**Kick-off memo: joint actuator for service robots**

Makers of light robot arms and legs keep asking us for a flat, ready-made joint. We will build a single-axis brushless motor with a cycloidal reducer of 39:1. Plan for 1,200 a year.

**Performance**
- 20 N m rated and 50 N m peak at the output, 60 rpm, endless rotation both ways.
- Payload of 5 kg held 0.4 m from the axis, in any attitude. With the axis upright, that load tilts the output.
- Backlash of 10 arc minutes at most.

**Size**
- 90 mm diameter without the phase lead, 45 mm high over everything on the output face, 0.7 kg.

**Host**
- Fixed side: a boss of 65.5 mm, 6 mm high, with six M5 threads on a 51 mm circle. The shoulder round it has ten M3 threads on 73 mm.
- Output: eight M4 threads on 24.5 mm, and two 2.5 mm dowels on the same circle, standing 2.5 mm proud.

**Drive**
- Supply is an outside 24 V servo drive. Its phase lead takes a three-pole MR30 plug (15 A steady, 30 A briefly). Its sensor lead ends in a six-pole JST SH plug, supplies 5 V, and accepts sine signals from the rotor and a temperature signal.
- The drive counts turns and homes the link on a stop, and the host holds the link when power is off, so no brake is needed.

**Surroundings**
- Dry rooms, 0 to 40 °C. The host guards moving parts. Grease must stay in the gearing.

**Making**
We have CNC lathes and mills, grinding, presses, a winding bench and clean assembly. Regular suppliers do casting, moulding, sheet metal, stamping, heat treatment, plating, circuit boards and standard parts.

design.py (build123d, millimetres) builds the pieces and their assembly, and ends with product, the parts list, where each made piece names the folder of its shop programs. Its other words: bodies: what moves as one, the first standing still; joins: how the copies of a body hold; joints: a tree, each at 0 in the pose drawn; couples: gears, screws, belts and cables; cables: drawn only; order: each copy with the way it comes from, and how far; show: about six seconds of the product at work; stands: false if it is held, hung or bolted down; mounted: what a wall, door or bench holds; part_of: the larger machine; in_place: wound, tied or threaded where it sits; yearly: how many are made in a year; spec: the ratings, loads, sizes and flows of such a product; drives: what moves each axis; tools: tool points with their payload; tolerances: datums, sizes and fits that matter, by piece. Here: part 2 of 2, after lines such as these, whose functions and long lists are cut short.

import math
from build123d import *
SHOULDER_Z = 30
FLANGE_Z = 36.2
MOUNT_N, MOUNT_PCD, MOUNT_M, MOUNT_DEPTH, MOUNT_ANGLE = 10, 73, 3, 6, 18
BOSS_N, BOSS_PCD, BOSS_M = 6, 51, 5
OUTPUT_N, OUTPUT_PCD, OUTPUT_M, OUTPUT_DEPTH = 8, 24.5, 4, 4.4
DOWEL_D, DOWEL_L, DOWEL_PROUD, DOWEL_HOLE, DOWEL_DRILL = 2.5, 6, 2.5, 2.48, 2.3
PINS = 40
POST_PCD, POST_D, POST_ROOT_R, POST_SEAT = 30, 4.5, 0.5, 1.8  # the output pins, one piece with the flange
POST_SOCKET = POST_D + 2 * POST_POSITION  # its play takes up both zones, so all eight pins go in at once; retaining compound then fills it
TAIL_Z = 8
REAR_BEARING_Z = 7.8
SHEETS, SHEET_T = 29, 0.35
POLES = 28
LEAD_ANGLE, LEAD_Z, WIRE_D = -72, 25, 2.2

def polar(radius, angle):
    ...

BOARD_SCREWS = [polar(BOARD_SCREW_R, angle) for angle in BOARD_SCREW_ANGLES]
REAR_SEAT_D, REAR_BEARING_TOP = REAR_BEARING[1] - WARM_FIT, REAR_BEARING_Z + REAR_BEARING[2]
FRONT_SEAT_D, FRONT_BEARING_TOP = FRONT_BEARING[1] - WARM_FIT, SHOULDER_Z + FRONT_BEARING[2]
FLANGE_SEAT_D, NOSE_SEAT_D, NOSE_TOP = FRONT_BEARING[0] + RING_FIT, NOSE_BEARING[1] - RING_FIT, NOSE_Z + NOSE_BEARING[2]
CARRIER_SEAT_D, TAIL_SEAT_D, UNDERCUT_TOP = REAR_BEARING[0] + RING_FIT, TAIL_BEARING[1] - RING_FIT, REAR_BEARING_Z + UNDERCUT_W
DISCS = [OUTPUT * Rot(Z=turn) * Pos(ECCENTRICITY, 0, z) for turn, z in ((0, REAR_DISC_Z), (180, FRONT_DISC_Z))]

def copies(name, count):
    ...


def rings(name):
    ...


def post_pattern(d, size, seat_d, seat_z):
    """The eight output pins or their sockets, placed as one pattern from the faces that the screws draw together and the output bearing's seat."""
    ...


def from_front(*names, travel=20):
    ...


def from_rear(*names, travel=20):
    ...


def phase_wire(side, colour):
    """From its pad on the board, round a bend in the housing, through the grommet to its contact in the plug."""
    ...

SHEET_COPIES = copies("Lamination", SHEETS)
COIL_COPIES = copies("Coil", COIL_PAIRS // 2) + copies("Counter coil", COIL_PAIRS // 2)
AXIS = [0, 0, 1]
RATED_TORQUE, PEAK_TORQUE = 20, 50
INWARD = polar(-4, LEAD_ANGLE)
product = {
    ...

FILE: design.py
    "bodies": {
        "frame": ["Housing-1"],
        "output": ["Output flange-1", "Centre cap-1", "Rear carrier-1", "Preload nut-1", "Front bearing inner ring-1", "Rear bearing inner ring-1",
                   "Nose bearing outer ring-1", "Tail bearing outer ring-1", *copies("Dowel", 2),
                   *copies("Output sleeve", OUTPUT_N), *copies("Carrier screw", OUTPUT_N)],
        "rotor": ["Eccentric shaft-1", "Rotor bell-1", "Rotor yoke-1", "Shaft spacer-1", "Nose bearing inner ring-1", "Tail bearing inner ring-1",
                  "Roller shim-1", *copies("Rotor key", 2), *copies("Magnet", POLES)],
        "rear disc": ["Cycloid disc-1", "Race ring-1", "Roller cage-1"],
        "front disc": ["Cycloid disc-2", "Race ring-2", "Roller cage-2"],
    },
    # All screws and the preload nut go in with medium threadlocker.
    "joins": [
        *[[name, "Housing-1", "press"] for name in ("Pin ring-1", "Bearing cover-1", "Rear bearing outer ring-1", "Grommet-1")],
        # Retaining compound fills the keys' play; the ring keys carry the torque when the housing is warm.
        *[[key, seat, "glue"] for key in copies("Ring key", 2) for seat in ("Housing-1", "Pin ring-1")],
        *[[key, seat, "glue"] for key in copies("Rotor key", 2) for seat in ("Rotor bell-1", "Eccentric shaft-1")],
        ["Front bearing outer ring-1", "Bearing cover-1", "press"],
        *[[race, disc, "press"] for race, disc in zip(copies("Race ring", 2), copies("Cycloid disc", 2))],
        *[[name, "Output flange-1", "press"] for name in ("Front bearing inner ring-1", "Nose bearing outer ring-1", *copies("Dowel", 2))],
        *[[name, "Output flange-1", "glue"] for name in ("Centre cap-1", *copies("Output sleeve", OUTPUT_N))],
        *[[name, "Rear carrier-1", "press"] for name in ("Rear bearing inner ring-1", "Tail bearing outer ring-1")],
        # Slow, oil-tolerant retaining compound of high strength in the sockets takes the pins' side load; the screws take their pull.
        ["Rear carrier-1", "Output flange-1", "glue"],
        *[[name, "Eccentric shaft-1", "press"] for name in ("Nose bearing inner ring-1", "Tail bearing inner ring-1", "Rotor bell-1")],
        ["Rotor yoke-1", "Rotor bell-1", "glue"],
        *[[magnet, "Rotor yoke-1", "glue"] for magnet in copies("Magnet", POLES)],  # north and south in turn, spaced by a comb
        *[[sheet, below, "glue"] for sheet, below in zip(SHEET_COPIES[1:], SHEET_COPIES)],  # self-bonding varnish
        *[[sheet, "Housing-1", "glue"] for sheet in SHEET_COPIES],
        *[[coil, "Winding board-1", "solder"] for coil in COIL_COPIES],
        ["Sensor socket-1", "Winding board-1", "solder"],
    ],
    "tolerances": {
        "Output flange": post_pattern(POST_D, "h8", FLANGE_SEAT_D, (SHOULDER_Z + FRONT_BEARING_TOP) / 2),
        "Rear carrier": post_pattern(POST_SOCKET, "H8", CARRIER_SEAT_D, (REAR_BEARING_Z + REAR_BEARING_TOP) / 2),
    },
    "joints": [
        {"name": "output", "type": "hinge", "on": "frame", "moves": "output", "at": [0, 0, SHOULDER_Z], "axis": AXIS},
        {"name": "rotor", "type": "hinge", "on": "output", "moves": "rotor", "at": [0, 0, TAIL_Z], "axis": AXIS},
        *[{"name": name, "type": "hinge", "on": "rotor", "moves": name, "at": list(place.position), "axis": AXIS}
          for name, place in zip(("rear disc", "front disc"), DISCS)],
    ],
    # The shaft runs in the output: 40 turns back against it are 39 against the housing. Each disc keeps the output's angle.
    "couples": [
        {"follows": "rotor", "drive": "output", "ratio": -PINS, "between": ["Cycloid disc-1", "Output sleeve-3"]},
        {"follows": "rear disc", "drive": "output", "ratio": PINS, "between": ["Cycloid disc-1", "Output sleeve-1"]},
        {"follows": "front disc", "drive": "output", "ratio": PINS, "between": ["Cycloid disc-2", "Output sleeve-1"]},
    ],
    "drives": [{"joint": "output", "by": [SHEET_COPIES[SHEETS // 2], "Magnet-1"], "rated": RATED_TORQUE, "peak": PEAK_TORQUE, "speed": 360, "brake": False}],
    "tools": [{"on": "Output flange-1", "at": [0, 0, FLANGE_Z], "payload_kg": 5}],
    # Power: 24 V from an outside servo drive, which also holds the stop circuit and takes the braking energy.
    #   Motor: three phases in star, 10 A rated and 25 A peak (rms), by the MR30 plug (15 A, 30 A peak) and three 18 AWG silicone wires.
    # Sensors: 5 V, 30 mA from the same drive, whose own six-core lead plugs into the sensor socket through the opening in the band.
    #   Rotor encoder: three DRV5055 linear Hall sensors read the magnets' ends and give three sine waves to its analogue encoder inputs,
    #   which resolve a rotor turn into some 14,000 steps; their zero crossings are the star's commutation points.
    #   The drive counts turns and homes the link on the host's stop or switch. A 10k thermistor goes to its temperature input. No brake, no fan.
    # Each wire is soldered to its pad and to its contact; the plug hangs on the three.
    "cables": [phase_wire(-1, "#1f9a3a"), phase_wire(0, "#d8d21a"), phase_wire(1, "#f0502a")],
    "order": [
        {"put": ["Housing-1"]},
        {"put": ["Grommet-1"], "path": [[*INWARD, 0], [0, 0, -25]]},
        from_front(*copies("Ring key", 2)),
        from_front("Pin ring-1", travel=25),  # it slides down the keys, which clock it before the press begins
        from_front(*copies("Ring pin", PINS)),
        {"group": "carrier", "steps": [{"put": ["Rear carrier-1"]}, from_front(*rings("Tail"))]},
        {"group": "shaft", "steps": [
            {"put": ["Eccentric shaft-1"]}, from_rear("Roller cage-1", travel=25), from_rear("Roller shim-1"), from_rear("Shaft spacer-1"),
            from_rear("@carrier")]},  # a drift bears on the tail bearing's inner ring
        from_front("@shaft", travel=35),
        {"group": "rear disc", "steps": [{"put": ["Cycloid disc-1"]}, from_front("Race ring-1")]},
        from_front("@rear disc"),
        from_front("Disc spacer-1"),
        from_front("Roller cage-2"),
        {"group": "front disc", "steps": [{"put": ["Cycloid disc-2"]}, from_front("Race ring-2")]},
        from_front("@front disc"),  # its mark opposite the rear disc's
        {"group": "flange", "steps": [
            {"put": ["Output flange-1"]}, from_front(*copies("Dowel", 2)), from_rear(*rings("Front")), from_rear(*rings("Nose")),
            from_rear(*copies("Output sleeve", OUTPUT_N))]},  # a ground gauge plate holds the sleeves on their circle while they bond
        from_front("@flange"),  # a drift through the open centre bears on the nose bearing's inner ring, an anvil on the shaft's end
        from_front("Bearing cover-1"),  # it centres the flange before the carrier is fixed
        from_front(*copies("Cover screw", BOSS_N)),
        # A ground gauge ring in the rear bearing's seat, with holes for the driver, centres the carrier's hub until the compound has set.
        from_rear(*copies("Carrier screw", OUTPUT_N), travel=25),
        from_rear(*rings("Rear")),  # a flat drift bears on both rings, and flange and cover lie on the anvil
        from_rear("Preload nut-1"),  # turned until the output's drag shows 150 N of preload
        {"group": "stator", "steps": [
            {"put": [SHEET_COPIES[0]]}, *[from_front(sheet, travel=5) for sheet in SHEET_COPIES[1:]],
            {"put": COIL_COPIES, "in_place": "wound"},
            {"group": "board", "steps": [{"put": ["Winding board-1"]}, from_front("Sensor socket-1", travel=5)]},
            from_front("@board", travel=10)]},  # soldered at its height in a jig, and tested, before the stator is bonded on
        from_rear("@stator", travel=25),
        from_rear(*copies("Board screw", len(BOARD_SCREWS)), travel=25),
        {"group": "plug", "steps": [{"put": ["Plug-1", *copies("Plug contact", 3)]}]},
        {"put": ["@plug"], "from": [*polar(1, LEAD_ANGLE), 0], "travel": 15},
        from_rear(*copies("Rotor key", 2)),
        {"group": "bell", "steps": [{"put": ["Rotor bell-1"]}, from_front("Rotor yoke-1"), from_front(*copies("Magnet", POLES))]},
        from_rear("@bell", travel=25),  # the shaft's nose stands on an anvil in the open centre, so no ball feels the press
        from_front("Centre cap-1"),
    ],
    "show": [{"move": {"output": 180}, "seconds": 4}, {"move": {"output": 90}, "seconds": 2}],
    "stands": False,  # the rotor's rim and rear face turn in the open, so the host link guards them
    "mounted": ["Housing-1"],
    "part_of": "robot arm or leg",
    "spec": {
        "grams": 530,
        "size": [None, None, FLANGE_Z + DOWEL_PROUD],
        "volts": 24,
        "loads": [{"joint": "output", "newton_metres": PEAK_TORQUE}],
        "mates": [["Output flange-1", f"PCD {OUTPUT_PCD}"], ["Output flange-1", f"M{OUTPUT_M}"], ["Bearing cover-1", f"PCD {BOSS_PCD}"],
                  ["Bearing cover-1", f"M{BOSS_M}"], ["Housing-1", f"PCD {MOUNT_PCD}"], ["Housing-1", f"M{MOUNT_M}"]],
    },
}
